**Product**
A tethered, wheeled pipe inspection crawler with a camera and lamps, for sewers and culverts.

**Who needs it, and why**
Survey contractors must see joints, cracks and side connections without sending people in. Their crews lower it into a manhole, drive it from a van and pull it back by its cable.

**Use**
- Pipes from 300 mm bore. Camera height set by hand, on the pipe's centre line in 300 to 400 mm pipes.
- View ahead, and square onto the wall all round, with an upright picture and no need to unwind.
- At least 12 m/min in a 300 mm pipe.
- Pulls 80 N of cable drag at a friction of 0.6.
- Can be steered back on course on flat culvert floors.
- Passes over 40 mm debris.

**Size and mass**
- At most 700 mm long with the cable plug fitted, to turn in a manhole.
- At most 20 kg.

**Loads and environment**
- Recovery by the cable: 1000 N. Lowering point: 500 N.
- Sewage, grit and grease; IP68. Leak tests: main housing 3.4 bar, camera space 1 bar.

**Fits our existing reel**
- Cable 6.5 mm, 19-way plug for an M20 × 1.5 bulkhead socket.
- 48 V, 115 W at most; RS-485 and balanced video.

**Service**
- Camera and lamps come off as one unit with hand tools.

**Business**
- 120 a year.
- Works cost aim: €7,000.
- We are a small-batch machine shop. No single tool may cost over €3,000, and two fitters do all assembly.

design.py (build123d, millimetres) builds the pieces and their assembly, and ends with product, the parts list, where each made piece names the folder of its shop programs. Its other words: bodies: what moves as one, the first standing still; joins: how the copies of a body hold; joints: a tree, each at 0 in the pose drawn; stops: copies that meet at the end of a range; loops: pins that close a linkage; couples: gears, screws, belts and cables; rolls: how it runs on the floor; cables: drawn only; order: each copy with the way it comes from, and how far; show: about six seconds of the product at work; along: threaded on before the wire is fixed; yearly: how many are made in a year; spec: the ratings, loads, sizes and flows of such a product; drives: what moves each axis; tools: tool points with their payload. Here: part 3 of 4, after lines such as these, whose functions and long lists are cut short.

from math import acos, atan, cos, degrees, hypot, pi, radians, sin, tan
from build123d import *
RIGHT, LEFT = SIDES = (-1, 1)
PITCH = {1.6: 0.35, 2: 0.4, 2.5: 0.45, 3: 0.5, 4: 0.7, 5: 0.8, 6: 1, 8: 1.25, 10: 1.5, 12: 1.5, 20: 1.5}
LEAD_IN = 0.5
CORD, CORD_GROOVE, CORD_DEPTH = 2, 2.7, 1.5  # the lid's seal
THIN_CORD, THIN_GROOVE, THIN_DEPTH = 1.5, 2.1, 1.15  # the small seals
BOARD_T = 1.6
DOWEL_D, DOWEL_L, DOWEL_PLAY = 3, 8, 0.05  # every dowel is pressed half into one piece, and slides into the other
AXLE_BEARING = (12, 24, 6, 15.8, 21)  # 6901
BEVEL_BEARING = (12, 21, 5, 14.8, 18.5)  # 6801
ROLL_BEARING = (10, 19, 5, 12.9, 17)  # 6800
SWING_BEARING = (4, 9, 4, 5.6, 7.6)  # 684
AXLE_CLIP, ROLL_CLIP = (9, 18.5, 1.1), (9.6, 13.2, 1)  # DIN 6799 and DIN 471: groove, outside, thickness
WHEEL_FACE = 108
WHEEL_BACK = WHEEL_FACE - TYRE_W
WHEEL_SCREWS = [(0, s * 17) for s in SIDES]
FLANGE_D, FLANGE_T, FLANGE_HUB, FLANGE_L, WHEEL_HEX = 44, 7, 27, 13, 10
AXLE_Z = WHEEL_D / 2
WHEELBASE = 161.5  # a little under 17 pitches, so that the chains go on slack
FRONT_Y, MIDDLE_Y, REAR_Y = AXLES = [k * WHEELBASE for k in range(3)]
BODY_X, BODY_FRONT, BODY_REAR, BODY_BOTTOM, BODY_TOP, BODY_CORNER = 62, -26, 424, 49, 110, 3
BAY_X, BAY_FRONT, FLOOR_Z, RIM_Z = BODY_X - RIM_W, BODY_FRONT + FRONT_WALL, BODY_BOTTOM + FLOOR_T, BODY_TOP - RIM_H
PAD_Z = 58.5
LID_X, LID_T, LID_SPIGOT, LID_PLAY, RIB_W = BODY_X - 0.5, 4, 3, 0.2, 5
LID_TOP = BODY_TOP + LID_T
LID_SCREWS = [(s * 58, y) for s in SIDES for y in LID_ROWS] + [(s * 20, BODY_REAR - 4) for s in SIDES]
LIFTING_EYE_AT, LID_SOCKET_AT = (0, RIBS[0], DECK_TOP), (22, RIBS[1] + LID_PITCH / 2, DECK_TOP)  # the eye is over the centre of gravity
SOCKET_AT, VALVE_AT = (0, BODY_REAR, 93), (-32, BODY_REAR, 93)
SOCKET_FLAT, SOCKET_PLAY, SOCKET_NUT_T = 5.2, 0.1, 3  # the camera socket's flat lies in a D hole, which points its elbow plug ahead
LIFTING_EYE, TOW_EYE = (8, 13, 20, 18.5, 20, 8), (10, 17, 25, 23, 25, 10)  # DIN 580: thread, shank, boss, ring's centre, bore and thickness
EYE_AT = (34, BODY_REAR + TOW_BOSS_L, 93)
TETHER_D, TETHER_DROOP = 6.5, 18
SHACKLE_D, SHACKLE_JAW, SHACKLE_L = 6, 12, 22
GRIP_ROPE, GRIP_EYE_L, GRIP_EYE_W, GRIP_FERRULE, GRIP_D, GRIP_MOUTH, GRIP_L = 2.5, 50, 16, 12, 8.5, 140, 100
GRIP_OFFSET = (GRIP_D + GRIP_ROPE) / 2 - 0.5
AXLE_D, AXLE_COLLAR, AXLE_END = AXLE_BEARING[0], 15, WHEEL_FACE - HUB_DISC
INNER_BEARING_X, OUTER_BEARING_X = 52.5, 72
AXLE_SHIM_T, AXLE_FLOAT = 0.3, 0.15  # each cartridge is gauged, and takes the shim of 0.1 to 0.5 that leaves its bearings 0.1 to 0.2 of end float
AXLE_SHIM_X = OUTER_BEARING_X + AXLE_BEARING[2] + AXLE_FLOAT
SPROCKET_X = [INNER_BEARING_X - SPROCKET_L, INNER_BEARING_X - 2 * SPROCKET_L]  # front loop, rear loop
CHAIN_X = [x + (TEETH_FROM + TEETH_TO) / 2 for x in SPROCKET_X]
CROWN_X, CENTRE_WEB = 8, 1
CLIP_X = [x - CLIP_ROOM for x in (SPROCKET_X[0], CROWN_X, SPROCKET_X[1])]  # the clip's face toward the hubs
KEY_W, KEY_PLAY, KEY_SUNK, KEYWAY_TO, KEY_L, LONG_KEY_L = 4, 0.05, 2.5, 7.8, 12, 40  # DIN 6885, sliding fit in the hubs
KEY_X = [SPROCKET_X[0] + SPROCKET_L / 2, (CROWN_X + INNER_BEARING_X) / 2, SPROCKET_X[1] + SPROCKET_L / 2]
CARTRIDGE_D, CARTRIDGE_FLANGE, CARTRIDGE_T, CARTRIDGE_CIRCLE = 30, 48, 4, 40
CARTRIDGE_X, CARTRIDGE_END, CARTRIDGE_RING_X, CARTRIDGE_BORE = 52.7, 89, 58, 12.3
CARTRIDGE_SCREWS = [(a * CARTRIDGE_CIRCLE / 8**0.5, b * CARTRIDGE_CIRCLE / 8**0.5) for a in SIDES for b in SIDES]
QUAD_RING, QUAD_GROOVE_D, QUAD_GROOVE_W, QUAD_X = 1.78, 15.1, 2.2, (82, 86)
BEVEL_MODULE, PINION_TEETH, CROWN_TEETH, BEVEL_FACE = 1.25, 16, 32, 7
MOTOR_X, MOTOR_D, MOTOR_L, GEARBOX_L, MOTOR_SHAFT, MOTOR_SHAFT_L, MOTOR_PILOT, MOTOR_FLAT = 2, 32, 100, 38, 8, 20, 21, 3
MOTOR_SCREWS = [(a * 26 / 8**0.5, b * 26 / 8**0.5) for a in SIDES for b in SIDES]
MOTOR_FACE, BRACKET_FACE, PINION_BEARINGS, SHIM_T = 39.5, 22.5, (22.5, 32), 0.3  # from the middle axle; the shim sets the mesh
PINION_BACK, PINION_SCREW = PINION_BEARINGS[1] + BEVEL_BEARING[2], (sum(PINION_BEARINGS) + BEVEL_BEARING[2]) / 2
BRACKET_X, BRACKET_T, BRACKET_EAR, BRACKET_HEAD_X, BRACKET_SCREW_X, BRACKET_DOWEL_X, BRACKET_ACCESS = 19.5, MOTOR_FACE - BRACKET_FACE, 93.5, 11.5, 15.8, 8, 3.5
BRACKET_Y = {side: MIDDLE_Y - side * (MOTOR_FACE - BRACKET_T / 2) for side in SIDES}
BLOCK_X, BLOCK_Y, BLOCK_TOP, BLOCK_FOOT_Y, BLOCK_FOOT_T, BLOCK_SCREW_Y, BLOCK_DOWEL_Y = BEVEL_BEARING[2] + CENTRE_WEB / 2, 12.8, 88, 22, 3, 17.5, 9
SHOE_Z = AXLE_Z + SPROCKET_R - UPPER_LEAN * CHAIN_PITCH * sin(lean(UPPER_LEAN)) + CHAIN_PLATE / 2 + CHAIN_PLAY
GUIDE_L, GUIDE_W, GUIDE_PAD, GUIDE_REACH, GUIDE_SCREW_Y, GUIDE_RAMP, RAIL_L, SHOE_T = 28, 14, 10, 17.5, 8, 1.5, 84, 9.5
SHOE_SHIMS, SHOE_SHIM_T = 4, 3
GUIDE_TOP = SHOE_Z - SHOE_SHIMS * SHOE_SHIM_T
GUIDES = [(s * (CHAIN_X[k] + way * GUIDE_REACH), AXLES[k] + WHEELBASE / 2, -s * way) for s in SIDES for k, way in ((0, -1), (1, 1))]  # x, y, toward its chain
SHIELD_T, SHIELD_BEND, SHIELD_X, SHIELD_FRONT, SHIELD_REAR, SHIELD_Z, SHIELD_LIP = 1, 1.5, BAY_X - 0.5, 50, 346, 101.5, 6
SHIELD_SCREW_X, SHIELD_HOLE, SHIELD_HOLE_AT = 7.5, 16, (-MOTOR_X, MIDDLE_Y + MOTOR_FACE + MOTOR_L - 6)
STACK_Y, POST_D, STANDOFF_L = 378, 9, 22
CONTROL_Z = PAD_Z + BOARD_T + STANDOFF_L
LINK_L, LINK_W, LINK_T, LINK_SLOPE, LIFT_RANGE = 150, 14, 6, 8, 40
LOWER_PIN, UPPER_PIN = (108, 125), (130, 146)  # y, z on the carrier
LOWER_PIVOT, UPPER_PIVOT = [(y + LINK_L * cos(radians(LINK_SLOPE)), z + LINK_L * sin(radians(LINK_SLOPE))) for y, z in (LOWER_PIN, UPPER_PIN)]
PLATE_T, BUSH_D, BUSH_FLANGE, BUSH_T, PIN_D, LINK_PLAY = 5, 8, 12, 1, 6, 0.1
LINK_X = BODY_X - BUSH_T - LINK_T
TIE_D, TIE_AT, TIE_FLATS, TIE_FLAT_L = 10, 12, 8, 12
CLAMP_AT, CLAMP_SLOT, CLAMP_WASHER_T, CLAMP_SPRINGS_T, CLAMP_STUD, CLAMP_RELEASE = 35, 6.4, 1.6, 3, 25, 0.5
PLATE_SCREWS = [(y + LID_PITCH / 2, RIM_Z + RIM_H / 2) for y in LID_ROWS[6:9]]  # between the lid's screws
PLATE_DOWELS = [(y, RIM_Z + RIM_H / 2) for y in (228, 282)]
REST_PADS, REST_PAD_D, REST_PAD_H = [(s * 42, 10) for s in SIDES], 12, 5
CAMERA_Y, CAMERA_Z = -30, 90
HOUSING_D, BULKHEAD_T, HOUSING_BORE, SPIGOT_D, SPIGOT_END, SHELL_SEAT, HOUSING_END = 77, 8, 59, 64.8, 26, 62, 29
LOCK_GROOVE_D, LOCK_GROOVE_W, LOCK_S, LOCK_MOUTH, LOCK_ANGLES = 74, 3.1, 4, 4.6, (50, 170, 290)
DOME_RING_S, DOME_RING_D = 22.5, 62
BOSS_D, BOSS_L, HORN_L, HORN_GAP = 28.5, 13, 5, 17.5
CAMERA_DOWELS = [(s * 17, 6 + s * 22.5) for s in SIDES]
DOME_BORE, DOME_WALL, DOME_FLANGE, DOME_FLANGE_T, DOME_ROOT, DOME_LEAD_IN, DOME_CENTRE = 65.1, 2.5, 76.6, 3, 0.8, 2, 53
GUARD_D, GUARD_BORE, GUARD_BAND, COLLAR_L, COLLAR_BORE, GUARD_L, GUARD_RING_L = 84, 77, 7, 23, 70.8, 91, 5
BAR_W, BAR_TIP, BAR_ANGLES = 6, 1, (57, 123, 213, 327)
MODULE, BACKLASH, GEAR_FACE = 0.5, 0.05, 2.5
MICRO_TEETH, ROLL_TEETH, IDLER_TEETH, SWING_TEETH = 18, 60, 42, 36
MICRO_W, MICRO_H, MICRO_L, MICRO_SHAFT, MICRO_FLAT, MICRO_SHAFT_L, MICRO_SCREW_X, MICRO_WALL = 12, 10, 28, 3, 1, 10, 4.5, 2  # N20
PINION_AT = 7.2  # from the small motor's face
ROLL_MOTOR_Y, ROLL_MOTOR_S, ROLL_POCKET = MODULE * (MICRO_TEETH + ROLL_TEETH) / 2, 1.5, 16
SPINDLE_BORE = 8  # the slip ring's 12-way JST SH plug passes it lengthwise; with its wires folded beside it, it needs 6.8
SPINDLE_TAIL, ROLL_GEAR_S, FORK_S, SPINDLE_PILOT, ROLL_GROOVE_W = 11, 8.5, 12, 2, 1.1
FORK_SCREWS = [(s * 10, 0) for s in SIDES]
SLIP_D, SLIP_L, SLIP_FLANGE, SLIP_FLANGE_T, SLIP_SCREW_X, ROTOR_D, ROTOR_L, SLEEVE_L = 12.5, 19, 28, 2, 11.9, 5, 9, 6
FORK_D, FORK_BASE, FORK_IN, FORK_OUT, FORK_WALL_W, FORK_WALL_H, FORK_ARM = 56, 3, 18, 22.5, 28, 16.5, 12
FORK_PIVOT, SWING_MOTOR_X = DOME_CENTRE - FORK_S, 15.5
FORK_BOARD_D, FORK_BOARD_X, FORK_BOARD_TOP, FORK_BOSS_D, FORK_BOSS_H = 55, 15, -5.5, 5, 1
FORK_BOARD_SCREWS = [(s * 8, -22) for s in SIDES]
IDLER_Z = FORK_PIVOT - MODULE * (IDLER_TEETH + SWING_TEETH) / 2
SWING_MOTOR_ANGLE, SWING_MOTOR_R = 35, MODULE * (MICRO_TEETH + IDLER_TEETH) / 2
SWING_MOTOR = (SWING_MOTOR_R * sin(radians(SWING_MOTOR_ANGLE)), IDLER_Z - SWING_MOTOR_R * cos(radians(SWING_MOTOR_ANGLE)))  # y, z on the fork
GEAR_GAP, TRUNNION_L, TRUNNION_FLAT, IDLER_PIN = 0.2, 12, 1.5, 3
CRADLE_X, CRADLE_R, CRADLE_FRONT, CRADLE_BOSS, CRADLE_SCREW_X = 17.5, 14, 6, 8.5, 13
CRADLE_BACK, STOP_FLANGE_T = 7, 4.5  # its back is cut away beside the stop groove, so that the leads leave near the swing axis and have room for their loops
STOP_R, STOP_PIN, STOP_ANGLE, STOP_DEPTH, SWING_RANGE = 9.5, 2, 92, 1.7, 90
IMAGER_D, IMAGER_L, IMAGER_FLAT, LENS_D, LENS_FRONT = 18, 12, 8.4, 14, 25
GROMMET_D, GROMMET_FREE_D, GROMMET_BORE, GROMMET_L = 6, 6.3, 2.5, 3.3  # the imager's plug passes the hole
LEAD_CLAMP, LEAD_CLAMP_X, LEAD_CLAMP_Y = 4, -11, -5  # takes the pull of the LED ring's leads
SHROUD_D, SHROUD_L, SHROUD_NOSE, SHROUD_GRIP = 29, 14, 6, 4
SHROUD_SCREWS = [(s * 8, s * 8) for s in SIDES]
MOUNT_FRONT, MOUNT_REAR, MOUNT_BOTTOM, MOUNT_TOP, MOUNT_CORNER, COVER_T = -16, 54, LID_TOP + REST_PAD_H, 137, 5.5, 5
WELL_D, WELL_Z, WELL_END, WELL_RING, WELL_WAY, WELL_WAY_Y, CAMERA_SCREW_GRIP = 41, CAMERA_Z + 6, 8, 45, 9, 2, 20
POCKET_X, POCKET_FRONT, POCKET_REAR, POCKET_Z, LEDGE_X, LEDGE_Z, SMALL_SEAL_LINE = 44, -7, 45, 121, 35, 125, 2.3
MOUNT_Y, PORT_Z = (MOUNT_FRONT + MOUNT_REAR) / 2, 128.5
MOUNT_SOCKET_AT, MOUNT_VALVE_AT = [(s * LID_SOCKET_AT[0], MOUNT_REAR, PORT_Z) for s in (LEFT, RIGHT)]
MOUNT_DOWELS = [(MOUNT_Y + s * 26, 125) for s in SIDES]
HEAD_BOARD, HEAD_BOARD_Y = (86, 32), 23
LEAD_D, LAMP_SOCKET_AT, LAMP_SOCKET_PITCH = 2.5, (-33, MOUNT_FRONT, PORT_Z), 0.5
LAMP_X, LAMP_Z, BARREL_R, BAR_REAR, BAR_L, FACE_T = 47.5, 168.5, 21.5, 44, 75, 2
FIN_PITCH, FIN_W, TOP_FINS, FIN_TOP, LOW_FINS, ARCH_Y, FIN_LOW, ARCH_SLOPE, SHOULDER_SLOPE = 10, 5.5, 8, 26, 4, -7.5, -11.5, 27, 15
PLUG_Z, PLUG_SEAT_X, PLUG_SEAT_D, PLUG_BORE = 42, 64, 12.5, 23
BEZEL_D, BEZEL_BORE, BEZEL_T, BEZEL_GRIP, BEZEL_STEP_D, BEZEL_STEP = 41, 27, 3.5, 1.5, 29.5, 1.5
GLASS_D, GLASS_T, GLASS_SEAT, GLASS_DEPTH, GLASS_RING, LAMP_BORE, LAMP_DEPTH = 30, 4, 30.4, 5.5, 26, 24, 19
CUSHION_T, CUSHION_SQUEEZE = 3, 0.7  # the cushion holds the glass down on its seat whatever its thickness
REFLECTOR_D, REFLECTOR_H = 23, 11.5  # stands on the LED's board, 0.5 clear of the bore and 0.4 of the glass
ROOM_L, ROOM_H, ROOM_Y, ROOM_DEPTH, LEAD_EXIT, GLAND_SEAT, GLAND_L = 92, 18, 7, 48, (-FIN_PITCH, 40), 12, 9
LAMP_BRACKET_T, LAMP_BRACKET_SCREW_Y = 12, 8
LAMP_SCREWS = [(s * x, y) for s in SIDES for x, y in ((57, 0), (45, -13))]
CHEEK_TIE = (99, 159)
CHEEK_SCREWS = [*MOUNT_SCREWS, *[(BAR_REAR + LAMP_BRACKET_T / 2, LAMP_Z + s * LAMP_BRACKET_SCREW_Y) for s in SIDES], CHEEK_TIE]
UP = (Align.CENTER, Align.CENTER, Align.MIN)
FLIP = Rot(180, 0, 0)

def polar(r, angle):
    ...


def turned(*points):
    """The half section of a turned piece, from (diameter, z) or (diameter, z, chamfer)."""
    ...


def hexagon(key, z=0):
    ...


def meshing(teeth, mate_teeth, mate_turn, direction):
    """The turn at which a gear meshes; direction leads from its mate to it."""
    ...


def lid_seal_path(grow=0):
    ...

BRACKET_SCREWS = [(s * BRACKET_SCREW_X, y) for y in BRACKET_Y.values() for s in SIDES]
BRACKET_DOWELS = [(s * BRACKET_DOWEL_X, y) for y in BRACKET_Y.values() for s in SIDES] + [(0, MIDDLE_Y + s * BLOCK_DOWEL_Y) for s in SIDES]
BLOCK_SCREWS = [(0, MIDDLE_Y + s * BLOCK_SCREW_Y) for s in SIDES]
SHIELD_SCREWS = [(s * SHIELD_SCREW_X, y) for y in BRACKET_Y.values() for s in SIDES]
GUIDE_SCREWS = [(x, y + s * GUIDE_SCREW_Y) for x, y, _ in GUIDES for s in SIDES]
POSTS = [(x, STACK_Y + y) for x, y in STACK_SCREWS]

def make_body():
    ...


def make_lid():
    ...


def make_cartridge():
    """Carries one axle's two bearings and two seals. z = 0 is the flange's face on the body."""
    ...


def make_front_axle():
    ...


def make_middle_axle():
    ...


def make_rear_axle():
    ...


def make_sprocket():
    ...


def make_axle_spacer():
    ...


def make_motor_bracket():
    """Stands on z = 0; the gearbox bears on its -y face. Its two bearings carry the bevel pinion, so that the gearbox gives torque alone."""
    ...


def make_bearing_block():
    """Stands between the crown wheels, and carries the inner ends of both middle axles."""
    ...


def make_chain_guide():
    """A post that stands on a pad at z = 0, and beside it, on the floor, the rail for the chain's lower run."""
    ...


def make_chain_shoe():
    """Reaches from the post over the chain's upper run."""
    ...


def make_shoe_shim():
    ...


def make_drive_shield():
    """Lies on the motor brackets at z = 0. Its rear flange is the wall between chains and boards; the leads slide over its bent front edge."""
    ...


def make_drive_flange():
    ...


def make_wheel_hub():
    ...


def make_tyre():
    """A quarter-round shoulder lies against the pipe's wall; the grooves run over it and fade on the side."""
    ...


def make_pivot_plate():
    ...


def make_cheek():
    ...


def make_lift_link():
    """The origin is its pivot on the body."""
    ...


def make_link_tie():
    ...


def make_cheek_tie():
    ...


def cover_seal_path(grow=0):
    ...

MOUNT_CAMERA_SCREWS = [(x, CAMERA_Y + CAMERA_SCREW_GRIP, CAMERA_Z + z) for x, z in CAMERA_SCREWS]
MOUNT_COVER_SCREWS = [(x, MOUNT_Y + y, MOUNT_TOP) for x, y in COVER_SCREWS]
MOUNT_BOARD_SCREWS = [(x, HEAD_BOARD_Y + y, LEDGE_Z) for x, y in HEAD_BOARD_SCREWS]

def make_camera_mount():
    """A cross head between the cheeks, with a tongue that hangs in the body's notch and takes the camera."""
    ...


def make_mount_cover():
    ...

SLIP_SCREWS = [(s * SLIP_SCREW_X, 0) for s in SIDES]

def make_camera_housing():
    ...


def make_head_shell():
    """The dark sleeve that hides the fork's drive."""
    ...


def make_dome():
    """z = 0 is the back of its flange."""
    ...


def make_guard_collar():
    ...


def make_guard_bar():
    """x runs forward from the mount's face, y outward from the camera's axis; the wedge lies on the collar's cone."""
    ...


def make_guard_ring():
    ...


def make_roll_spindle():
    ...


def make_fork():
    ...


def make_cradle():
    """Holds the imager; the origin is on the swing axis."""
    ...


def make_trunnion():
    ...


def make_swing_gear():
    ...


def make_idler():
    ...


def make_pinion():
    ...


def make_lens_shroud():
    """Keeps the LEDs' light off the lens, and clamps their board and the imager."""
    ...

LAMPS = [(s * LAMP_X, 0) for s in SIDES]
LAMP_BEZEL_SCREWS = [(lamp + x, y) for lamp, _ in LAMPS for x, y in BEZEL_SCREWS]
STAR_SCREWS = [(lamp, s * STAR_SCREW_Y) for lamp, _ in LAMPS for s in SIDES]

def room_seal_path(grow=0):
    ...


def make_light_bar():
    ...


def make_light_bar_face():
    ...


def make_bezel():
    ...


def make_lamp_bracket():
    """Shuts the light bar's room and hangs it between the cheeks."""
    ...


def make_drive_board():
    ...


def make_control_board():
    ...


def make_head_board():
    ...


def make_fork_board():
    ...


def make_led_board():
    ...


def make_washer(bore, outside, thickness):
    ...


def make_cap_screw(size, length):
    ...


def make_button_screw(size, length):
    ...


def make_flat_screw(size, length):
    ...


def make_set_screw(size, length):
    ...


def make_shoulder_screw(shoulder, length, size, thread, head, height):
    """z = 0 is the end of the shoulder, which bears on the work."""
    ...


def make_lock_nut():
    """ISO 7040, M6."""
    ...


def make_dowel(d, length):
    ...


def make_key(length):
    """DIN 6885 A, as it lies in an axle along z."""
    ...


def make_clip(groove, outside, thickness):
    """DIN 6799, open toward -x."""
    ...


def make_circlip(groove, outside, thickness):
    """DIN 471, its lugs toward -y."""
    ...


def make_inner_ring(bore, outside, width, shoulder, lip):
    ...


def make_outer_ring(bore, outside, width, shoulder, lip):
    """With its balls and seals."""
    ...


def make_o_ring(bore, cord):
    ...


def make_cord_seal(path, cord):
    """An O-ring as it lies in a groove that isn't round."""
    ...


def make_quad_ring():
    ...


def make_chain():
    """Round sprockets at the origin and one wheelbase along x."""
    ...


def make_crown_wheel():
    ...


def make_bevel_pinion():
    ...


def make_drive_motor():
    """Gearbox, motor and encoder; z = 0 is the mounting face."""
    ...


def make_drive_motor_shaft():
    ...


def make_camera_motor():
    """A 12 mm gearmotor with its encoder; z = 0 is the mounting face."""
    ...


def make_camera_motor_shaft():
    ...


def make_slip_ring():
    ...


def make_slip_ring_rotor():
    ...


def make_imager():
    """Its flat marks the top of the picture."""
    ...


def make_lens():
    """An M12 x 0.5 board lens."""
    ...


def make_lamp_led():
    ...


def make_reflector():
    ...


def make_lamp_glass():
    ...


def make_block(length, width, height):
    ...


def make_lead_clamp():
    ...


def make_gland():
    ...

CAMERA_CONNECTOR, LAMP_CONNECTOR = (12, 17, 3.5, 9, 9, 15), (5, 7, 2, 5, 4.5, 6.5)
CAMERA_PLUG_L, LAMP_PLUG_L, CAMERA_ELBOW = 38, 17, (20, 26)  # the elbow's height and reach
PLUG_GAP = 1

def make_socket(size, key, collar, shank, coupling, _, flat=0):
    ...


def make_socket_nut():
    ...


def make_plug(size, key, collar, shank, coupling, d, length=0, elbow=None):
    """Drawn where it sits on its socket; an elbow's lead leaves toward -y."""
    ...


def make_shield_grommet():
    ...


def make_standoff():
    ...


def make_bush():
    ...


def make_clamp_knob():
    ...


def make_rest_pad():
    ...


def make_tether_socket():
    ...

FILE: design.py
def make_tether_plug():
    with BuildPart() as plug:
        revolve(turned((22, 0), (28, 0, 1), (28, 18, 1), (22, 18), (22, 38), (18, 40), (10, 80), (0, 80), (0, 10), (22, 10)), Axis.Z)
        with PolarLocations(15, 12):
            Cylinder(1.8, 18, align=UP, mode=Mode.SUBTRACT)
    return plug.part


def make_test_valve():
    with BuildPart() as valve:
        revolve(turned((0, -9), (8, -9, LEAD_IN), (8, 8), (10, 8), (10, 20, 1), (0, 20)), Axis.Z)
        extrude(hexagon(12), 5)
    return valve.part


def make_eye_bolt(size, shank, boss, centre, bore, ring):
    """DIN 580."""
    with BuildPart() as eye:
        revolve(turned((0, -shank), (size, -shank, LEAD_IN), (size, 0), (boss, 0), (boss, 2.5), (0.7 * boss, 0.3 * boss), (0, 0.3 * boss)), Axis.Z)
        with Locations(Location((0, 0, centre), (90, 0, 0))):
            Torus((bore + ring) / 2, ring / 2)
    return eye.part


SHACKLE_X, SHACKLE_CROWN = SHACKLE_JAW / 2 + SHACKLE_D, SHACKLE_D / 2 + SHACKLE_L


def make_shackle():
    """With its pin screwed in, along x; it is pulled toward +z."""
    leg, bend = (SHACKLE_JAW + SHACKLE_D) / 2, SHACKLE_CROWN - SHACKLE_JAW / 2
    with BuildPart() as bow:
        with BuildLine(Plane.XZ) as line:
            Line((leg, 0), (leg, bend))
            CenterArc((0, bend), leg, 0, 180)
            Line((-leg, bend), (-leg, 0))
        with BuildSketch(), Locations((leg, 0)):
            Circle(SHACKLE_D / 2 - 0.02)
        sweep(path=line.line)
        with BuildSketch(Plane.YZ.offset(-SHACKLE_X), Plane.YZ.offset(SHACKLE_JAW / 2)):
            Circle(SHACKLE_D)
        extrude(amount=SHACKLE_D)
        with Locations(Plane.YZ.location):
            Cylinder(SHACKLE_D / 2, 2 * SHACKLE_X + 2 * LEAD_IN)
        with Locations(Plane.YZ.offset(SHACKLE_X).location):
            Cylinder(4, 2, align=UP)
        with BuildSketch(Plane.XZ), Locations((SHACKLE_X + 5, 0)):
            Circle(4)
            Circle(1.2, mode=Mode.SUBTRACT)
        extrude(amount=1.2, both=True)
    return bow.part


def make_tether_grip():
    """Drawn where it hangs in the shackle."""
    start = SHACKLE_CROWN - GRIP_ROPE / 2
    neck = start + GRIP_EYE_L
    with BuildSketch(Plane.YZ) as eye, Locations((0, (start + neck) / 2)):
        SlotOverall(GRIP_EYE_L, GRIP_EYE_W, rotation=90)
    with BuildPart() as grip:
        add(make_cord_seal(lambda: eye.sketch, GRIP_ROPE))
        revolve(turned((0, neck - 3), (7, neck - 3, LEAD_IN), (7, neck - 3 + GRIP_FERRULE, 1), (GRIP_ROPE, neck - 3 + GRIP_FERRULE), (GRIP_ROPE, GRIP_MOUTH + GRIP_FERRULE), (0, GRIP_MOUTH + GRIP_FERRULE)), Axis.Z)
        with Locations((-GRIP_OFFSET, 0, GRIP_MOUTH)):
            add(make_washer(TETHER_D, GRIP_D, GRIP_L))
    return grip.part


# ---------------------------------------------------------------- places

STATIONS = [(side, k) for side in SIDES for k in range(3)]  # wheels 1 to 3 on the right, 4 to 6 on the left, front first
PIVOTS = [LOWER_PIVOT, UPPER_PIVOT, LOWER_PIN, UPPER_PIN]


def outward(side, x, y, z=AXLE_Z):
    """z points out of that side, and x up."""
    return Plane((side * x, y, z), x_dir=(0, 0, 1), z_dir=(side, 0, 0)).location


def on_axles(x):
    return [outward(side, x, AXLES[k]) for side, k in STATIONS]


def on_motor(side, distance):
    """On that side's motor axis; z points to the middle axle, and x up."""
    return Plane((side * MOTOR_X, MIDDLE_Y - side * distance, AXLE_Z), x_dir=(0, 0, 1), z_dir=(0, side, 0)).location


def on_link(side, pivot, x, along=0):
    """z points out of that side, and x along the link."""
    way = -Vector(0, *polar(1, LINK_SLOPE))
    return Plane(Vector(side * x, *pivot) + way * along, x_dir=way, z_dir=(side, 0, 0)).location


def forward(s, x=0, y=0):
    """In the camera's own frame."""
    return Location((x, CAMERA_Y - s, CAMERA_Z + y), (90, 0, 0))


def on_fork(side, x, y, z):
    """z points out of that side of the fork, and x up."""
    return outward(side, x, CAMERA_Y - FORK_S - z, CAMERA_Z + y)


def on_bar(x, y, z):
    """In the light bar's own frame."""
    return Location((x, BAR_REAR - z, LAMP_Z + y), (90, 0, 0))


def spot(place, *local):
    return list((place * Pos(*local)).position)


REARWARD = Rot(-90, 0, 0)
SIDE_PLATES = [Plane.YZ.offset(-BODY_X - PLATE_T).location, Plane.YZ.offset(BODY_X).location]
IDLER_TURN = meshing(IDLER_TEETH, SWING_TEETH, 0, 90)
ROLL_MOTOR = forward(ROLL_MOTOR_S, 0, ROLL_MOTOR_Y)
SWING_MOTOR_AT = on_fork(RIGHT, SWING_MOTOR_X, *SWING_MOTOR)
MICRO_SHAFTS = [ROLL_MOTOR * Rot(0, 0, meshing(MICRO_TEETH, ROLL_TEETH, 0, 90)), SWING_MOTOR_AT * Rot(0, 0, meshing(MICRO_TEETH, IDLER_TEETH, IDLER_TURN, 90 - SWING_MOTOR_ANGLE))]
MICRO_MOTORS = [ROLL_MOTOR, SWING_MOTOR_AT * Rot(0, 0, 90)]
AXLE_BEARINGS = [outward(side, x, AXLES[k]) for side, k in STATIONS for x in (INNER_BEARING_X, OUTER_BEARING_X)]
BEVEL_BEARINGS = [on_motor(s, d + BEVEL_BEARING[2]) for s in SIDES for d in PINION_BEARINGS] + [outward(s, CENTRE_WEB / 2, MIDDLE_Y) for s in SIDES]
ROLL_BEARINGS = [forward(BULKHEAD_T - ROLL_BEARING[2]), forward(HORN_L - BOSS_L)]
SWING_BEARINGS = [on_fork(side, FORK_OUT - SWING_BEARING[2], 0, FORK_PIVOT) for side in SIDES]
LAMP_FLOOR, GLASS_Z = BAR_L - LAMP_DEPTH, BAR_L - GLASS_DEPTH
GUIDE_PLACES = [Pos(x, y) * Rot(0, 0, 90 - 90 * way) for x, y, way in GUIDES]
CAMERA_PORTS, LAMP_PORT = [Pos(LID_SOCKET_AT), Pos(MOUNT_SOCKET_AT) * REARWARD], Pos(LAMP_SOCKET_AT) * Rot(90, 0, 0)
LEAD_CLAMP_AT = forward(DOME_CENTRE - CRADLE_BACK - LEAD_CLAMP / 2, LEAD_CLAMP_X, LEAD_CLAMP_Y) * Plane.YZ.location
SHACKLE_AT = Pos(EYE_AT) * Pos(0, TOW_EYE[3]) * Rot(-90 - TETHER_DROOP, 0, 0) * Pos(0, 0, (TOW_EYE[4] - SHACKLE_D) / 2)
GLAND_AT = on_bar(LEAD_EXIT[0], ARCH_Y, LEAD_EXIT[1]) * Rot(90, 0, 0)
FORK_BOARD_S, KNOB_X = FORK_S + FORK_BASE + FORK_BOSS_H, BODY_X + PLATE_T + CLAMP_WASHER_T + CLAMP_SPRINGS_T


def copies(piece, places):
    return [place * piece for place in places]


if __name__ == "__main__":
    assembly = Compound(children=[
        Pos(0, 0, 0) * make_body(),  # Body-1
        Pos(0, 0, 0) * make_lid(),  # Lid-1
        Pos(0, 0, BODY_TOP - CORD_DEPTH + CORD / 2) * make_cord_seal(lid_seal_path, CORD),  # Lid seal-1
        *copies(make_button_screw(4, 10), [Pos(x, y, LID_TOP) for x, y in LID_SCREWS]),  # Lid screw
        *copies(make_socket(*CAMERA_CONNECTOR, flat=SOCKET_FLAT), CAMERA_PORTS),  # Camera socket
        CAMERA_PORTS[0] * Pos(0, 0, -LID_T) * FLIP * make_socket_nut(),  # Socket nut-1
        CAMERA_PORTS[0] * make_plug(*CAMERA_CONNECTOR, elbow=CAMERA_ELBOW),  # Camera elbow plug-1
        CAMERA_PORTS[1] * make_plug(*CAMERA_CONNECTOR, length=CAMERA_PLUG_L),  # Camera plug-1
        *copies(make_rest_pad(), [Pos(x, y, LID_TOP) * FLIP for x, y in REST_PADS]),  # Rest pad
        Pos(SOCKET_AT) * REARWARD * make_tether_socket(),  # Tether socket-1

        Pos(SOCKET_AT) * REARWARD * Pos(0, 0, 6) * make_tether_plug(),  # Tether plug-1
        *copies(make_test_valve(), [Pos(at) * REARWARD for at in (VALVE_AT, MOUNT_VALVE_AT)]),  # Test valve
        Pos(EYE_AT) * REARWARD * Rot(0, 0, 90) * make_eye_bolt(*TOW_EYE),  # Tow eye-1
        SHACKLE_AT * make_shackle(),  # Shackle-1
        SHACKLE_AT * make_tether_grip(),  # Tether grip-1
        Pos(LIFTING_EYE_AT) * Rot(0, 0, 90) * make_eye_bolt(*LIFTING_EYE),  # Lifting eye-1
        *copies(make_block(20, 10, 6), [Pos(-24, WHEELBASE / 4, FLOOR_Z) * Rot(0, 0, 90), Pos(22, 0, POCKET_Z)]),  # Desiccant
        Pos(0, STACK_Y, PAD_Z) * make_drive_board(),  # Drive board-1
        *copies(make_standoff(), [Pos(x, y, PAD_Z + BOARD_T) for x, y in POSTS]),  # Standoff
        Pos(0, STACK_Y, CONTROL_Z) * make_control_board(),  # Control board-1
        *copies(make_cap_screw(3, 6), [Pos(x, y, CONTROL_Z + BOARD_T) for x, y in POSTS]),  # Board screw

        *copies(make_motor_bracket(), [Pos(0, BRACKET_Y[s], PAD_Z) * Rot(0, 0, 90 - 90 * s) for s in SIDES]),  # Motor bracket
        *copies(make_dowel(DOWEL_D, DOWEL_L), [Pos(x, y, PAD_Z - DOWEL_L / 2) for x, y in BRACKET_DOWELS]),  # Bracket dowel
        *copies(make_cap_screw(4, 40), [Pos(x, y, BRACKET_EAR) for x, y in BRACKET_SCREWS]),  # Bracket screw
        Pos(0, MIDDLE_Y, PAD_Z) * make_bearing_block(),  # Bearing block-1
        *copies(make_flat_screw(3, 8), [Pos(x, y, PAD_Z + BLOCK_FOOT_T) for x, y in BLOCK_SCREWS]),  # Block screw
        *copies(make_outer_ring(*BEVEL_BEARING), BEVEL_BEARINGS),  # Bevel bearing outer
        *copies(make_inner_ring(*BEVEL_BEARING), BEVEL_BEARINGS),  # Bevel bearing inner
        *copies(make_washer(12.05, 18, SHIM_T), [on_motor(s, BRACKET_FACE) for s in SIDES]),  # Pinion shim
        *copies(make_drive_motor(), [on_motor(s, MOTOR_FACE) for s in SIDES]),  # Drive motor
        *copies(make_drive_motor_shaft(), [on_motor(s, MOTOR_FACE) for s in SIDES]),  # Drive motor shaft
        *copies(make_button_screw(3, 22), [on_motor(s, BRACKET_FACE) * Pos(x, y) for s in SIDES for x, y in MOTOR_SCREWS]),  # Motor screw
        *copies(make_bevel_pinion(), [on_motor(s, 0) * FLIP for s in SIDES]),  # Bevel pinion
        *copies(make_set_screw(3, 3), [on_motor(s, PINION_SCREW) * Pos(MOTOR_FLAT + 3, 0) * Rot(0, 90, 0) for s in SIDES]),  # Pinion screw
        *copies(make_crown_wheel(), [outward(s, MOTOR_X, MIDDLE_Y) for s in SIDES]),  # Crown wheel
        *copies(make_sprocket(), [outward(s, SPROCKET_X[loop], AXLES[loop + end]) for s in SIDES for loop in (0, 1) for end in (0, 1)]),  # Sprocket
        *copies(make_axle_spacer(), [outward(s, SPROCKET_X[0], REAR_Y) for s in SIDES]),  # Axle spacer
        *copies(make_chain(), [Plane.YZ.location * Pos(AXLES[loop], AXLE_Z, s * CHAIN_X[loop]) for s in SIDES for loop in (0, 1)]),  # Chain
        *copies(make_chain_guide(), [place * Pos(0, 0, PAD_Z) for place in GUIDE_PLACES]),  # Chain guide
        *copies(make_shoe_shim(), [place * Pos(0, 0, GUIDE_TOP + k * SHOE_SHIM_T) for k in range(SHOE_SHIMS) for place in GUIDE_PLACES]),  # Shoe shim
        *copies(make_chain_shoe(), [place * Pos(0, 0, SHOE_Z) for place in GUIDE_PLACES]),  # Chain shoe
        *copies(make_button_screw(4, 45), [Pos(x, y, SHOE_Z + SHOE_T) for x, y in GUIDE_SCREWS]),  # Guide screw
        Pos(0, 0, SHIELD_Z) * make_drive_shield(),  # Drive shield-1
        Pos(*SHIELD_HOLE_AT, SHIELD_Z) * make_shield_grommet(),  # Shield grommet-1
        *copies(make_button_screw(3, 6), [Pos(x, y, SHIELD_Z + SHIELD_T) for x, y in SHIELD_SCREWS]),  # Shield screw

        *copies(make_cartridge(), on_axles(BODY_X)),  # Cartridge
        *copies(make_o_ring(27.5, THIN_CORD), on_axles(CARTRIDGE_RING_X)),  # Cartridge seal
        *copies(make_cap_screw(4, 10), [place * Pos(x, y) for place in on_axles(BODY_X + CARTRIDGE_T) for x, y in CARTRIDGE_SCREWS]),  # Cartridge screw
        *copies(make_quad_ring(), [outward(s, x, AXLES[k]) for s, k in STATIONS for x in QUAD_X]),  # Axle seal
        *copies(make_washer(17, AXLE_BEARING[1] - 0.1, AXLE_SHIM_T), on_axles(AXLE_SHIM_X)),  # Axle shim
        *copies(make_outer_ring(*AXLE_BEARING), AXLE_BEARINGS),  # Axle bearing outer
        *copies(make_inner_ring(*AXLE_BEARING), AXLE_BEARINGS),  # Axle bearing inner
        *copies(make_front_axle(), [outward(s, AXLE_END, FRONT_Y) for s in SIDES]),  # Front axle
        *copies(make_middle_axle(), [outward(s, AXLE_END, MIDDLE_Y) for s in SIDES]),  # Middle axle
        *copies(make_rear_axle(), [outward(s, AXLE_END, REAR_Y) for s in SIDES]),  # Rear axle
        *copies(make_key(KEY_L), [outward(s, KEY_X[k], AXLES[k]) for s in SIDES for k in (0, 2)]),  # Sprocket key
        *copies(make_key(LONG_KEY_L), [outward(s, KEY_X[1], MIDDLE_Y) for s in SIDES]),  # Crown key
        *copies(make_clip(*AXLE_CLIP), [outward(s, CLIP_X[k] - AXLE_CLIP[2], AXLES[k]) for s, k in STATIONS]),  # Axle clip
        *copies(make_drive_flange(), on_axles(AXLE_END - FLANGE_L)),  # Drive flange
        *copies(make_wheel_hub(), on_axles(WHEEL_BACK)),  # Wheel hub
        *copies(make_tyre(), on_axles(WHEEL_BACK)),  # Tyre
        *copies(make_flat_screw(5, 16), on_axles(WHEEL_FACE)),  # Wheel screw
        *copies(make_flat_screw(4, 12), [place * Pos(x, y) for place in on_axles(WHEEL_FACE) for x, y in WHEEL_SCREWS]),  # Flange screw

        *copies(make_pivot_plate(), SIDE_PLATES),  # Pivot plate
        *copies(make_button_screw(5, 10), [outward(s, BODY_X + PLATE_T, y, z) for s in SIDES for y, z in PLATE_SCREWS]),  # Plate screw
        *copies(make_dowel(DOWEL_D, DOWEL_L), [outward(s, BODY_X - DOWEL_L / 2, y, z) for s in SIDES for y, z in PLATE_DOWELS]),  # Plate dowel
        *copies(make_lift_link(), [on_link(s, pivot, LINK_X) for pivot in PIVOTS[:2] for s in SIDES]),  # Lift link
        *copies(make_link_tie(), [on_link(LEFT, pivot, 0, TIE_AT) for pivot in PIVOTS[:2]]),  # Link tie
        *copies(make_flat_screw(4, 12), [on_link(s, pivot, LINK_X + LINK_T, TIE_AT) for pivot in PIVOTS[:2] for s in SIDES]),  # Tie screw
        *copies(make_bush(), [outward(s, BODY_X - BUSH_T, y, z) for y, z in PIVOTS for s in SIDES]),  # Bush
        *copies(make_shoulder_screw(PIN_D, BUSH_T + PLATE_T + LINK_PLAY, 5, LINK_T, 10, 3.5), [outward(s, BODY_X - BUSH_T, y, z) for y, z in PIVOTS for s in SIDES]),  # Pivot screw
        *copies(make_washer(6.1, LINK_W, BUSH_T), [on_link(s, LOWER_PIVOT, BODY_X - BUSH_T, CLAMP_AT) for s in SIDES]),  # Friction washer
        *copies(make_washer(6.4, 18, CLAMP_WASHER_T), [on_link(s, LOWER_PIVOT, BODY_X + PLATE_T, CLAMP_AT) for s in SIDES]),  # Clamp washer
        *copies(make_washer(6.2, 12.5, CLAMP_SPRINGS_T), [on_link(s, LOWER_PIVOT, KNOB_X - CLAMP_SPRINGS_T, CLAMP_AT) for s in SIDES]),  # Clamp spring
        *copies(make_clamp_knob(), [on_link(s, LOWER_PIVOT, KNOB_X, CLAMP_AT) for s in SIDES]),  # Clamp knob
        *copies(make_lock_nut(), [on_link(s, LOWER_PIVOT, LINK_X - CLAMP_RELEASE, CLAMP_AT) * FLIP for s in SIDES]),  # Clamp nut
        *copies(make_cheek(), SIDE_PLATES),  # Cheek
        *copies(make_dowel(DOWEL_D, DOWEL_L), [outward(s, BODY_X - DOWEL_L / 2, y, z) for s in SIDES for y, z in MOUNT_DOWELS]),  # Cheek dowel
        outward(LEFT, 0, *CHEEK_TIE) * make_cheek_tie(),  # Cheek tie-1
        *copies(make_button_screw(4, 12), [outward(s, BODY_X + PLATE_T, y, z) for s in SIDES for y, z in CHEEK_SCREWS]),  # Cheek screw

        Pos(0, 0, 0) * make_camera_mount(),  # Camera mount-1
        Pos(0, HEAD_BOARD_Y, LEDGE_Z) * make_head_board(),  # Head board-1
        *copies(make_cap_screw(2.5, 5), [Pos(x, y, z + BOARD_T) for x, y, z in MOUNT_BOARD_SCREWS]),  # Head board screw
        Pos(0, 0, MOUNT_TOP - THIN_DEPTH + THIN_CORD / 2) * make_cord_seal(cover_seal_path, THIN_CORD),  # Cover seal-1
        Pos(0, MOUNT_Y, MOUNT_TOP) * make_mount_cover(),  # Mount cover-1
        *copies(make_flat_screw(3, 10), [Pos(x, y, z + COVER_T) for x, y, z in MOUNT_COVER_SCREWS]),  # Cover screw
        LAMP_PORT * make_socket(*LAMP_CONNECTOR),  # Lamp socket-1
        LAMP_PORT * make_plug(*LAMP_CONNECTOR, length=LAMP_PLUG_L),  # Lamp plug-1
        *copies(make_dowel(DOWEL_D, DOWEL_L), [forward(-DOWEL_L / 2, x, y) for x, y in CAMERA_DOWELS]),  # Camera dowel
        forward(THIN_CORD / 2 - THIN_DEPTH, 0, WELL_Z - CAMERA_Z) * make_o_ring(WELL_RING, THIN_CORD),  # Camera seal-1
        forward(0) * make_camera_housing(),  # Camera housing-1
        *copies(make_cap_screw(3, 25), [Pos(at) * REARWARD for at in MOUNT_CAMERA_SCREWS]),  # Camera screw
        forward(SPIGOT_END) * make_head_shell(),  # Head shell-1
        forward(DOME_RING_S) * make_o_ring(DOME_RING_D, CORD),  # Dome seal-1
        forward(BULKHEAD_T) * make_dome(),  # Dome-1
        forward(0) * make_guard_collar(),  # Guard collar-1
        *copies(make_guard_bar(), [forward(0) * Rot(0, 0, a - 90) * Pos(BAR_W / 2, 0) * Rot(0, -90, 0) for a in BAR_ANGLES]),  # Guard bar
        forward(GUARD_L - GUARD_RING_L) * make_guard_ring(),  # Guard ring-1
        *copies(make_set_screw(3, 5), [forward(LOCK_S) * Rot(0, 0, a) * Pos(LOCK_GROOVE_D / 2 + 5, 0) * Rot(0, 90, 0) for a in LOCK_ANGLES]),  # Guard screw

        *copies(make_outer_ring(*ROLL_BEARING), ROLL_BEARINGS),  # Roll bearing outer
        *copies(make_inner_ring(*ROLL_BEARING), ROLL_BEARINGS),  # Roll bearing inner
        forward(0) * make_roll_spindle(),  # Roll spindle-1
        forward(HORN_L - BOSS_L - ROLL_CLIP[2]) * make_circlip(*ROLL_CLIP),  # Spindle clip-1
        forward(-BOSS_L) * make_slip_ring(),  # Slip ring-1
        forward(-BOSS_L) * make_slip_ring_rotor(),  # Slip ring rotor-1
        forward(ROTOR_L - BOSS_L - SLEEVE_L - LEAD_IN) * make_washer(ROTOR_D - 0.1, SPINDLE_BORE + 0.1, SLEEVE_L),  # Rotor sleeve-1
        *copies(make_cap_screw(2, 6), [forward(-BOSS_L - SLIP_FLANGE_T, x, y) * FLIP for x, y in SLIP_SCREWS]),  # Slip ring screw
        *copies(make_camera_motor(), MICRO_MOTORS),  # Camera motor
        *copies(make_camera_motor_shaft(), MICRO_SHAFTS),  # Camera motor shaft
        *copies(make_cap_screw(1.6, 4), [motor * Pos(s * MICRO_SCREW_X, 0, MICRO_WALL) for motor in MICRO_MOTORS for s in SIDES]),  # Camera motor screw
        *copies(make_pinion(), [shaft * Pos(0, 0, PINION_AT) for shaft in MICRO_SHAFTS]),  # Pinion
        forward(FORK_S) * make_fork(),  # Fork-1
        *copies(make_cap_screw(2.5, 6), [forward(FORK_S + FORK_BASE, x, y) for x, y in FORK_SCREWS]),  # Fork screw
        forward(FORK_BOARD_S) * make_fork_board(),  # Fork board-1
        *copies(make_cap_screw(2, 5), [forward(FORK_BOARD_S + BOARD_T, x, y) for x, y in FORK_BOARD_SCREWS]),  # Fork board screw
        on_fork(RIGHT, FORK_OUT, 0, IDLER_Z) * Rot(0, 0, IDLER_TURN) * make_idler(),  # Idler-1
        on_fork(RIGHT, FORK_OUT, 0, IDLER_Z) * make_shoulder_screw(IDLER_PIN, GEAR_GAP + GEAR_FACE + 0.1, 2, 4, 5, 1.5),  # Idler screw-1
        on_fork(LEFT, FORK_OUT, 0, FORK_PIVOT - STOP_R) * make_cap_screw(STOP_PIN, 6),  # Stop pin-1
        *copies(make_outer_ring(*SWING_BEARING), SWING_BEARINGS),  # Swing bearing outer
        *copies(make_inner_ring(*SWING_BEARING), SWING_BEARINGS),  # Swing bearing inner
        on_fork(RIGHT, FORK_OUT, 0, FORK_PIVOT) * make_swing_gear(),  # Swing gear-1
        on_fork(LEFT, FORK_OUT, 0, FORK_PIVOT) * make_trunnion(),  # Trunnion-1
        forward(DOME_CENTRE) * make_cradle(),  # Cradle-1
        *copies(make_set_screw(3, 10), [forward(DOME_CENTRE, s * CRADLE_SCREW_X, TRUNNION_FLAT + 10) * REARWARD for s in SIDES]),  # Cradle screw
        forward(DOME_CENTRE + CRADLE_BOSS) * make_imager(),  # Imager-1
        forward(DOME_CENTRE, 0, IMAGER_FLAT + 5) * REARWARD * make_set_screw(3, 5),  # Imager screw-1
        forward(DOME_CENTRE - CRADLE_BACK) * make_washer(GROMMET_BORE, GROMMET_FREE_D, GROMMET_L),  # Lead grommet-1
        LEAD_CLAMP_AT * make_lead_clamp(),  # Lead clamp-1
        forward(DOME_CENTRE + CRADLE_BOSS) * make_lens(),  # Lens-1
        forward(DOME_CENTRE + CRADLE_BOSS) * make_led_board(),  # LED board-1
        forward(DOME_CENTRE + CRADLE_BOSS + BOARD_T) * make_lens_shroud(),  # Lens shroud-1
        *copies(make_cap_screw(2, 10), [forward(DOME_CENTRE + CRADLE_BOSS + BOARD_T + SHROUD_GRIP, x, y) for x, y in SHROUD_SCREWS]),  # Shroud screw

        on_bar(0, 0, 0) * make_light_bar(),  # Light bar-1
        on_bar(0, 0, BAR_L) * make_light_bar_face(),  # Light bar face-1
        *copies(make_lamp_led(), [on_bar(x, y, LAMP_FLOOR) for x, y in LAMPS]),  # Lamp LED
        *copies(make_cap_screw(2, 6), [on_bar(x, y, LAMP_FLOOR + BOARD_T) for x, y in STAR_SCREWS]),  # Lamp LED screw
        *copies(make_reflector(), [on_bar(x, y, LAMP_FLOOR + BOARD_T) for x, y in LAMPS]),  # Reflector
        *copies(make_o_ring(GLASS_RING, THIN_CORD), [on_bar(x, y, GLASS_Z - THIN_DEPTH + THIN_CORD / 2) for x, y in LAMPS]),  # Lamp seal
        *copies(make_lamp_glass(), [on_bar(x, y, GLASS_Z) for x, y in LAMPS]),  # Lamp glass
        *copies(make_washer(BEZEL_BORE - 1, GLASS_D - 0.4, CUSHION_T), [on_bar(x, y, GLASS_Z + GLASS_T) for x, y in LAMPS]),  # Lamp cushion
        *copies(make_bezel(), [on_bar(x, y, BAR_L + FACE_T) for x, y in LAMPS]),  # Bezel
        *copies(make_cap_screw(2, 8), [on_bar(x, y, BAR_L + FACE_T + BEZEL_GRIP) for x, y in LAMP_BEZEL_SCREWS]),  # Bezel screw
        on_bar(8, ROOM_Y - ROOM_H / 2, ROOM_DEPTH / 3) * REARWARD * make_block(22, 12.5, 9),  # Lamp driver-1
        GLAND_AT * make_gland(),  # Gland-1
        *copies(make_washer(6.4, 12, 1.6), [outward(s, PLUG_SEAT_X, BAR_REAR - PLUG_Z, LAMP_Z) for s in SIDES]),  # Purge washer
        *copies(make_button_screw(6, 8), [outward(s, PLUG_SEAT_X + 1.6, BAR_REAR - PLUG_Z, LAMP_Z) for s in SIDES]),  # Purge screw
        on_bar(0, 0, THIN_DEPTH - THIN_CORD / 2) * make_cord_seal(room_seal_path, THIN_CORD),  # Light bar seal-1
        on_bar(0, 0, 0) * make_lamp_bracket(),  # Lamp bracket-1
        *copies(make_cap_screw(4, 18), [on_bar(x, y, -LAMP_BRACKET_T) * FLIP for x, y in LAMP_SCREWS]),  # Lamp bracket screw
    ])

# ---------------------------------------------------------------- the product

# Where the boards' plugs sit, in each board's own x and y
DRIVE_PLUGS = {"right motor": (-43, -14), "left motor": (43, -14), "supply": (43, 8), "link": (-43, 6)}
CONTROL_PLUGS = {"right encoder": (-20, -18), "left encoder": (20, -18), "camera": (0, -18), "line": (0, 18), "link": (-33, 0)}
HEAD_PLUGS = {"lamps": (-31, -12), "slip ring": (-9, -12), "roll motor": (9, -12), "body": (22, 11)}
FORK_PLUGS = {"slip ring": (-5.5, -9), "motor": (8.5, -9), "imager": (10.5, -15.5), "ring": (-11, -15.5)}
LED_PLUG = (-16.5, -16.5)

YEARLY = 120
DRIVE_MOTOR = "DC gear motor 32 mm, 48 V 50 W, 74:1 planetary, with encoder"
CAMERA_MOTOR = "DC gear motor 12 mm, 12 V 1 W, 298:1, with encoder"
AHEAD, BEHIND, ABOVE, BELOW = [0, -1, 0], [0, 1, 0], [0, 0, 1], [0, 0, -1]
STAINLESS, BLASTED = "stainless steel", "#a3adb2 stainless steel"
BLACK, SLATE, GREY, BLUE = [f"{colour} anodised aluminium" for colour in ("#1c1e22", "#5d686e", "#8e979c", "#596280")]
WHEEL_NAMES = [f"{hand} {place}" for hand in ("right", "left") for place in ("front", "middle", "rear")]
AXLE_NAMES = [f"{place} axle-{n}" for n in (1, 2) for place in ("Front", "Middle", "Rear")]


def some(name, *numbers):
    return [f"{name}-{n}" for n in numbers]


def first(name, count, start=1):
    return some(name, *range(start, start + count))


def made(name, material, finish, **more):
    return {name: {"folder": name.lower().replace(" ", "_"), "material": material, "finish": finish, **more}}


def bought(name, what, finish=STAINLESS, material="stainless steel 304", **more):
    return {name: {"bought": what, "finish": finish, "material": material, **more}}


def seal(name, what):
    return bought(name, what, "black rubber", "rubber NBR")


def thread(male, d, start, end, pitch=None):
    return {"male": male, "d": d, "pitch": pitch or PITCH[d], "from": list(start), "to": list(end)}


def socket_threads(size, key, collar, shank, coupling, d, pitch, coupling_pitch):
    return [thread(True, size, (0, 0, 0), (0, 0, -shank), pitch), thread(True, size, (0, 0, collar + coupling), (0, 0, collar + PLUG_GAP / 2), coupling_pitch)]


def plug_threads(size, key, collar, shank, coupling, d, pitch):
    return [thread(False, size, (0, 0, collar + PLUG_GAP), (0, 0, collar + coupling), pitch)]


def put(names, way=None, travel=60, **more):
    return {"put": [names] if isinstance(names, str) else names, **({"from": list(way), "travel": travel} if way else {}), **more}


def group(name, *steps):
    return {"group": name, "steps": list(steps)}


def out(side):
    return [side, 0, 0]


def hinge(name, on, at, axis, **more):
    return {"name": name, "type": "hinge", "on": on, "moves": name, "at": list(at), "axis": axis, **more}


def axle_key_name(n):
    side, k = STATIONS[n - 1]
    return f"Crown key-{(n + 2) // 3}" if k == 1 else f"Sprocket key-{side + 2 + k // 2}"


def wheel_copies(n):
    side, k = STATIONS[n - 1]
    hand = (n + 2) // 3
    inside = [some("Sprocket", 4 * hand - 3), [*some("Sprocket", 4 * hand - 2, 4 * hand - 1), f"Crown wheel-{hand}", f"Bevel bearing inner-{4 + hand}"], [f"Sprocket-{4 * hand}", f"Axle spacer-{hand}"]][k]
    return [AXLE_NAMES[n - 1], axle_key_name(n), *inside, *first("Axle bearing inner", 2, 2 * n - 1), *first("Flange screw", 2, 2 * n - 1),
            *[f"{name}-{n}" for name in ("Axle clip", "Drive flange", "Wheel hub", "Tyre", "Wheel screw")]]


def bearing(name, n):
    return [f"{name} bearing outer-{n}", f"{name} bearing inner-{n}"]


def motor_steps(hand, side):
    toward, away = [0, side, 0], [0, -side, 0]
    return [group(f"motor {hand}", put(f"Motor bracket-{hand}"), put(bearing("Bevel", 2 * hand - 1), toward), put(bearing("Bevel", 2 * hand), away),
                  put([f"Drive motor-{hand}", f"Drive motor shaft-{hand}"], away), put(first("Motor screw", 4, 4 * hand - 3), toward),
                  group(f"pinion {hand}", put(f"Bevel pinion-{hand}"), put(f"Pinion shim-{hand}", away, 30)), put(f"@pinion {hand}", toward), put(f"Pinion screw-{hand}", ABOVE, 30)),
            put(f"@motor {hand}", ABOVE, 80), put(first("Bracket screw", 2, 2 * hand - 1), ABOVE, 100)]


def loop_group(n):
    return group(f"loop {n}", put(first("Sprocket", 2, 2 * n - 1)), put(f"Chain-{n}", in_place="wound"))


def gear_steps(hand, side):
    """Each endless chain is laid round its sprockets on the bench. A comb lowers them and the crown wheel into the bay, and keeps them on the axis, keyways up, until the axles are in."""
    return [loop_group(2 * hand - 1), put(f"@loop {2 * hand - 1}", path=[[-1.6 * side, 0, 0], [0, 0, 70]]),
            put(f"Crown wheel-{hand}", path=[[6 * side, 0, 0], [0, 0, 70]]), loop_group(2 * hand), put(f"@loop {2 * hand}", ABOVE, 70)]


def axle_steps(n):
    side, k = STATIONS[n - 1]
    spacer = [put(f"Axle spacer-{n // 3}", out(-side))] if AXLES[k] == REAR_Y else []
    return [group(f"cartridge {n}", put(f"Cartridge-{n}"), put(first("Axle seal", 2, 2 * n - 1), out(side), 20), put(f"Cartridge seal-{n}", out(-side), 20), put(f"Axle shim-{n}", out(-side), 40),
                  group(f"axle {n}", put(AXLE_NAMES[n - 1]), put(bearing("Axle", 2 * n - 1), out(-side)), put(bearing("Axle", 2 * n), out(side)), *spacer, put(axle_key_name(n), ABOVE, 10)),
                  put(f"@axle {n}", out(-side))),
            put(f"@cartridge {n}", out(side), 80), put(first("Cartridge screw", 4, 4 * n - 3), out(side)), put(f"Axle clip-{n}", ABOVE)]


def wheel_steps(n):
    side = STATIONS[n - 1][0]
    # The tyre comes out of its mould on the hub; it stands here as a step of its own
    return [group(f"wheel {n}", put(f"Wheel hub-{n}"), put(f"Tyre-{n}", out(side), 40), put(f"Drive flange-{n}", out(-side), 40), put(first("Flange screw", 2, 2 * n - 1), out(side), 20)),
            put(f"@wheel {n}", out(side), 40), put(f"Wheel screw-{n}", out(side), 30)]

def both_sides(name, count, start=1):
    """Steps for copies that go in from outside, the right side's first."""
    return [put(first(name, count, start + k * count), out(side), 30) for k, side in enumerate(SIDES)]


def link_steps(n, *more):
    return [group(f"links {n}", put(f"Link tie-{n}"), *both_sides("Lift link", 1, 2 * n - 1), *both_sides("Tie screw", 1, 2 * n - 1), *more), put(f"@links {n}", ABOVE, 80), *both_sides("Pivot screw", 1, 2 * n - 1)]


def bushed(name, hand, side, bushes):
    return group(f"{name} {hand}", put(f"{name}-{hand}"), put(some("Bush", *bushes), out(-side), 15))


def cable(d, finish, *points):
    return {"d": d, "finish": finish, "through": [[body, list(at), list(way)] for body, at, way in points]}


def on_stack(plugs, name, z):
    return plugs[name][0], STACK_Y + plugs[name][1], z + BOARD_T + 7


def on_head(name, edge=-3):
    return HEAD_PLUGS[name][0], HEAD_BOARD_Y + HEAD_PLUGS[name][1] + edge, LEDGE_Z + BOARD_T + 2.5


def on_fork_board(name, x=0, up=0):
    return spot(forward(FORK_BOARD_S + BOARD_T + 5 + up, FORK_PLUGS[name][0] + x, FORK_PLUGS[name][1]))


def motor_cables(hand, side):
    """Both leads lie on the shield. The right motor's go down through its grommet, the left motor's over its front edge."""
    x, y, top, run = side * MOTOR_X, MIDDLE_Y - side * (MOTOR_FACE + MOTOR_L - 6), AXLE_Z + MOTOR_D / 2 - 1, SHIELD_Z + SHIELD_T + 1.7
    leads = []
    for d, finish, start, lane, off in ((3, "red plastic", on_stack(DRIVE_PLUGS, f"{hand} motor", PAD_Z), 32, 2), (2, "grey plastic", on_stack(CONTROL_PLUGS, f"{hand} encoder", CONTROL_Z), 16, -2)):
        end = x + side * off
        way = ([((side * lane, y + 11, run), AHEAD), (((end + side * lane) / 2, y, run + 3 * d), out(LEFT)), ((end, y, run - 2), BELOW), ((end, y, top), BELOW)] if side == RIGHT else
               [((end + 8, BRACKET_Y[RIGHT] + 40, run), AHEAD), ((end, BRACKET_Y[RIGHT], run), AHEAD), ((end, SHIELD_FRONT, run), AHEAD), ((end, y, top), [0, -1, -2])])
        leads.append(cable(d, finish, ("frame", start, ABOVE), ("frame", (side * lane, SHIELD_REAR + 2, run), AHEAD), ("frame", (side * lane, SHIELD_REAR - 8, run), AHEAD), *[("frame", *point) for point in way]))
    return leads


CAMERA_AXIS = (0, CAMERA_Y - DOME_CENTRE, CAMERA_Z)
LAMP_LEAD_IN, LAMP_LEAD_OUT = spot(LAMP_PORT, 0, 0, LAMP_CONNECTOR[2] + PLUG_GAP + LAMP_PLUG_L), spot(GLAND_AT, 0, 0, GLAND_L)
CAMERA_LEAD_IN, CAMERA_LEAD_OUT = spot(CAMERA_PORTS[0], 0, -CAMERA_ELBOW[1], CAMERA_CONNECTOR[2] + PLUG_GAP + CAMERA_ELBOW[0]), spot(CAMERA_PORTS[1], 0, 0, CAMERA_CONNECTOR[2] + PLUG_GAP + CAMERA_PLUG_L)
PAIR = list(zip(SIDES, ("red plastic", "black plastic")))  # a load's two leads
DRIVE_RATIO = 74 * CROWN_TEETH // PINION_TEETH

product = {
    "name": "Six-wheeled pipe inspection crawler",
    "yearly": YEARLY,
    "pieces": {
        **made("Body", "brass CC754S", "brass"),
        **made("Lid", "aluminium 6061-T6", BLACK),
        **made("Motor bracket", "aluminium 6061-T6", "aluminium"),
        **made("Sprocket", "alloy steel 42CrMo4", "blackened steel"),
        **made("Axle spacer", "brass C360", "brass"),
        **made("Chain guide", "acetal (POM)", "white plastic"),
        **made("Cartridge", "brass C360", "brass"),
        **made("Front axle", "stainless steel 316", STAINLESS),
        **made("Middle axle", "stainless steel 316", STAINLESS),
        **made("Rear axle", "stainless steel 316", STAINLESS),
        **made("Drive flange", "aluminium 6061-T6", GREY),
        **made("Wheel hub", "aluminium 6061-T6", SLATE),
        **made("Tyre", "rubber NBR", "#434b52 rubber"),
        **made("Pivot plate", "aluminium 6061-T6", BLACK),
        **made("Lift link", "aluminium 6061-T6", BLACK),
        **made("Link tie", "aluminium 6061-T6", BLACK),
        **made("Cheek", "aluminium 6061-T6", SLATE),
        **made("Cheek tie", "aluminium 6061-T6", BLACK),
        **made("Camera mount", "aluminium 6061-T6", BLACK),
        **made("Mount cover", "aluminium 6061-T6", BLACK),
        **made("Camera housing", "aluminium 6061-T6", "aluminium"),
        **made("Head shell", "aluminium 6061-T6", BLACK),
        **made("Dome", "PC", "clear"),
        **made("Guard collar", "stainless steel 304", BLASTED),
        **made("Guard bar", "stainless steel 304", BLASTED),
        **made("Guard ring", "stainless steel 304", BLASTED),
        **made("Roll spindle", "brass C360", "brass"),
        **made("Pinion", "brass C360", "brass"),
        **made("Fork", "aluminium 6061-T6", BLACK),
        **made("Idler", "brass C360", "blackened brass"),  # bears the motor's stall when the swing finds its zero on the stop pin
        **made("Swing gear", "steel C45", "blackened steel"),  # dry under the dome, and dull so that the LEDs don't glint on it
        **made("Trunnion", "steel C45", "blackened steel"),
        **made("Cradle", "aluminium 6061-T6", BLACK),
        **made("Lens shroud", "acetal (POM)", "#3a3d44 plastic"),
        **made("Light bar", "aluminium 6061-T6", BLACK),
        **made("Light bar face", "aluminium 6061-T6", GREY),
        **made("Bezel", "aluminium 6061-T6", BLUE),
        **made("Lamp bracket", "aluminium 6061-T6", BLACK),
        **made("Drive board", "FR4", "green plastic"),
        **made("Control board", "FR4", "green plastic"),
        **made("Head board", "FR4", "green plastic"),
        **made("LED board", "FR4", "green plastic"),
        **made("Fork board", "FR4", "green plastic"),
        **made("Bearing block", "aluminium 6061-T6", "aluminium"),
        **made("Chain shoe", "acetal (POM)", "white plastic"),
        **made("Shoe shim", "aluminium 5052-H32", "aluminium"),
        **made("Drive shield", "aluminium 5052-H32", "aluminium"),
        **bought("Drive motor", DRIVE_MOTOR, "dark grey paint", "steel C45", grams=400, threads=[thread(False, 3, (x, y, 0), (x, y, -6)) for x, y in MOTOR_SCREWS]),
        **bought("Drive motor shaft", DRIVE_MOTOR, "steel", "steel C45", grams=15),
        **bought("Bevel pinion", "bevel gear, module 1.25, 16 teeth, hardened, with a ground 12 mm hub and an 8 mm D bore", "steel", "case-hardening steel 16MnCr5",
                 threads=[thread(False, 3, (BEVEL_BEARING[0] / 2, 0, PINION_SCREW), (MOTOR_FLAT, 0, PINION_SCREW))]),
        **bought("Crown wheel", "bevel gear, module 1.25, 32 teeth, hardened", "steel", "case-hardening steel 16MnCr5"),
        **bought("Chain", "roller chain ISO 606 06B-1, 44 links, riveted endless", "blackened steel", "steel C45", grams=170),
        **bought("Camera motor", CAMERA_MOTOR, "steel", "steel C45", grams=12, threads=[thread(False, 1.6, (s * MICRO_SCREW_X, 0, 0), (s * MICRO_SCREW_X, 0, -3)) for s in SIDES]),
        **bought("Camera motor shaft", CAMERA_MOTOR, "steel", "steel C45", grams=1),
        **bought("Slip ring", "capsule slip ring 12.5 mm, 12 ways, 1 A, with plugs", "black plastic", "PC", grams=8),
        **bought("Slip ring rotor", "capsule slip ring 12.5 mm, 12 ways, 1 A, with plugs", "black plastic", "PC", grams=2),
        **bought("Imager", "colour video camera module 18 mm, 12 V 1 W", "black plastic", "PC", grams=6, threads=[thread(False, 12, (0, 0, 0), (0, 0, -6), 0.5)]),
        **bought("Lens", "board lens M12 x 0.5, 2.8 mm", "#232c55 plastic", "glass", grams=6, threads=[thread(True, 12, (0, 0, 4), (0, 0, -5), 0.5)]),
        **bought("Lamp LED", "white power LED 3 W 700 mA on a 20 mm star board", "white plastic", "aluminium 5052-H32", grams=2),
        **bought("Reflector", f"LED reflector {REFLECTOR_D} mm across, {REFLECTOR_H} high, 40 degrees", "white plastic", "PC"),
        **bought("Lamp glass", "toughened glass disc 30 x 4", "clear", "glass"),
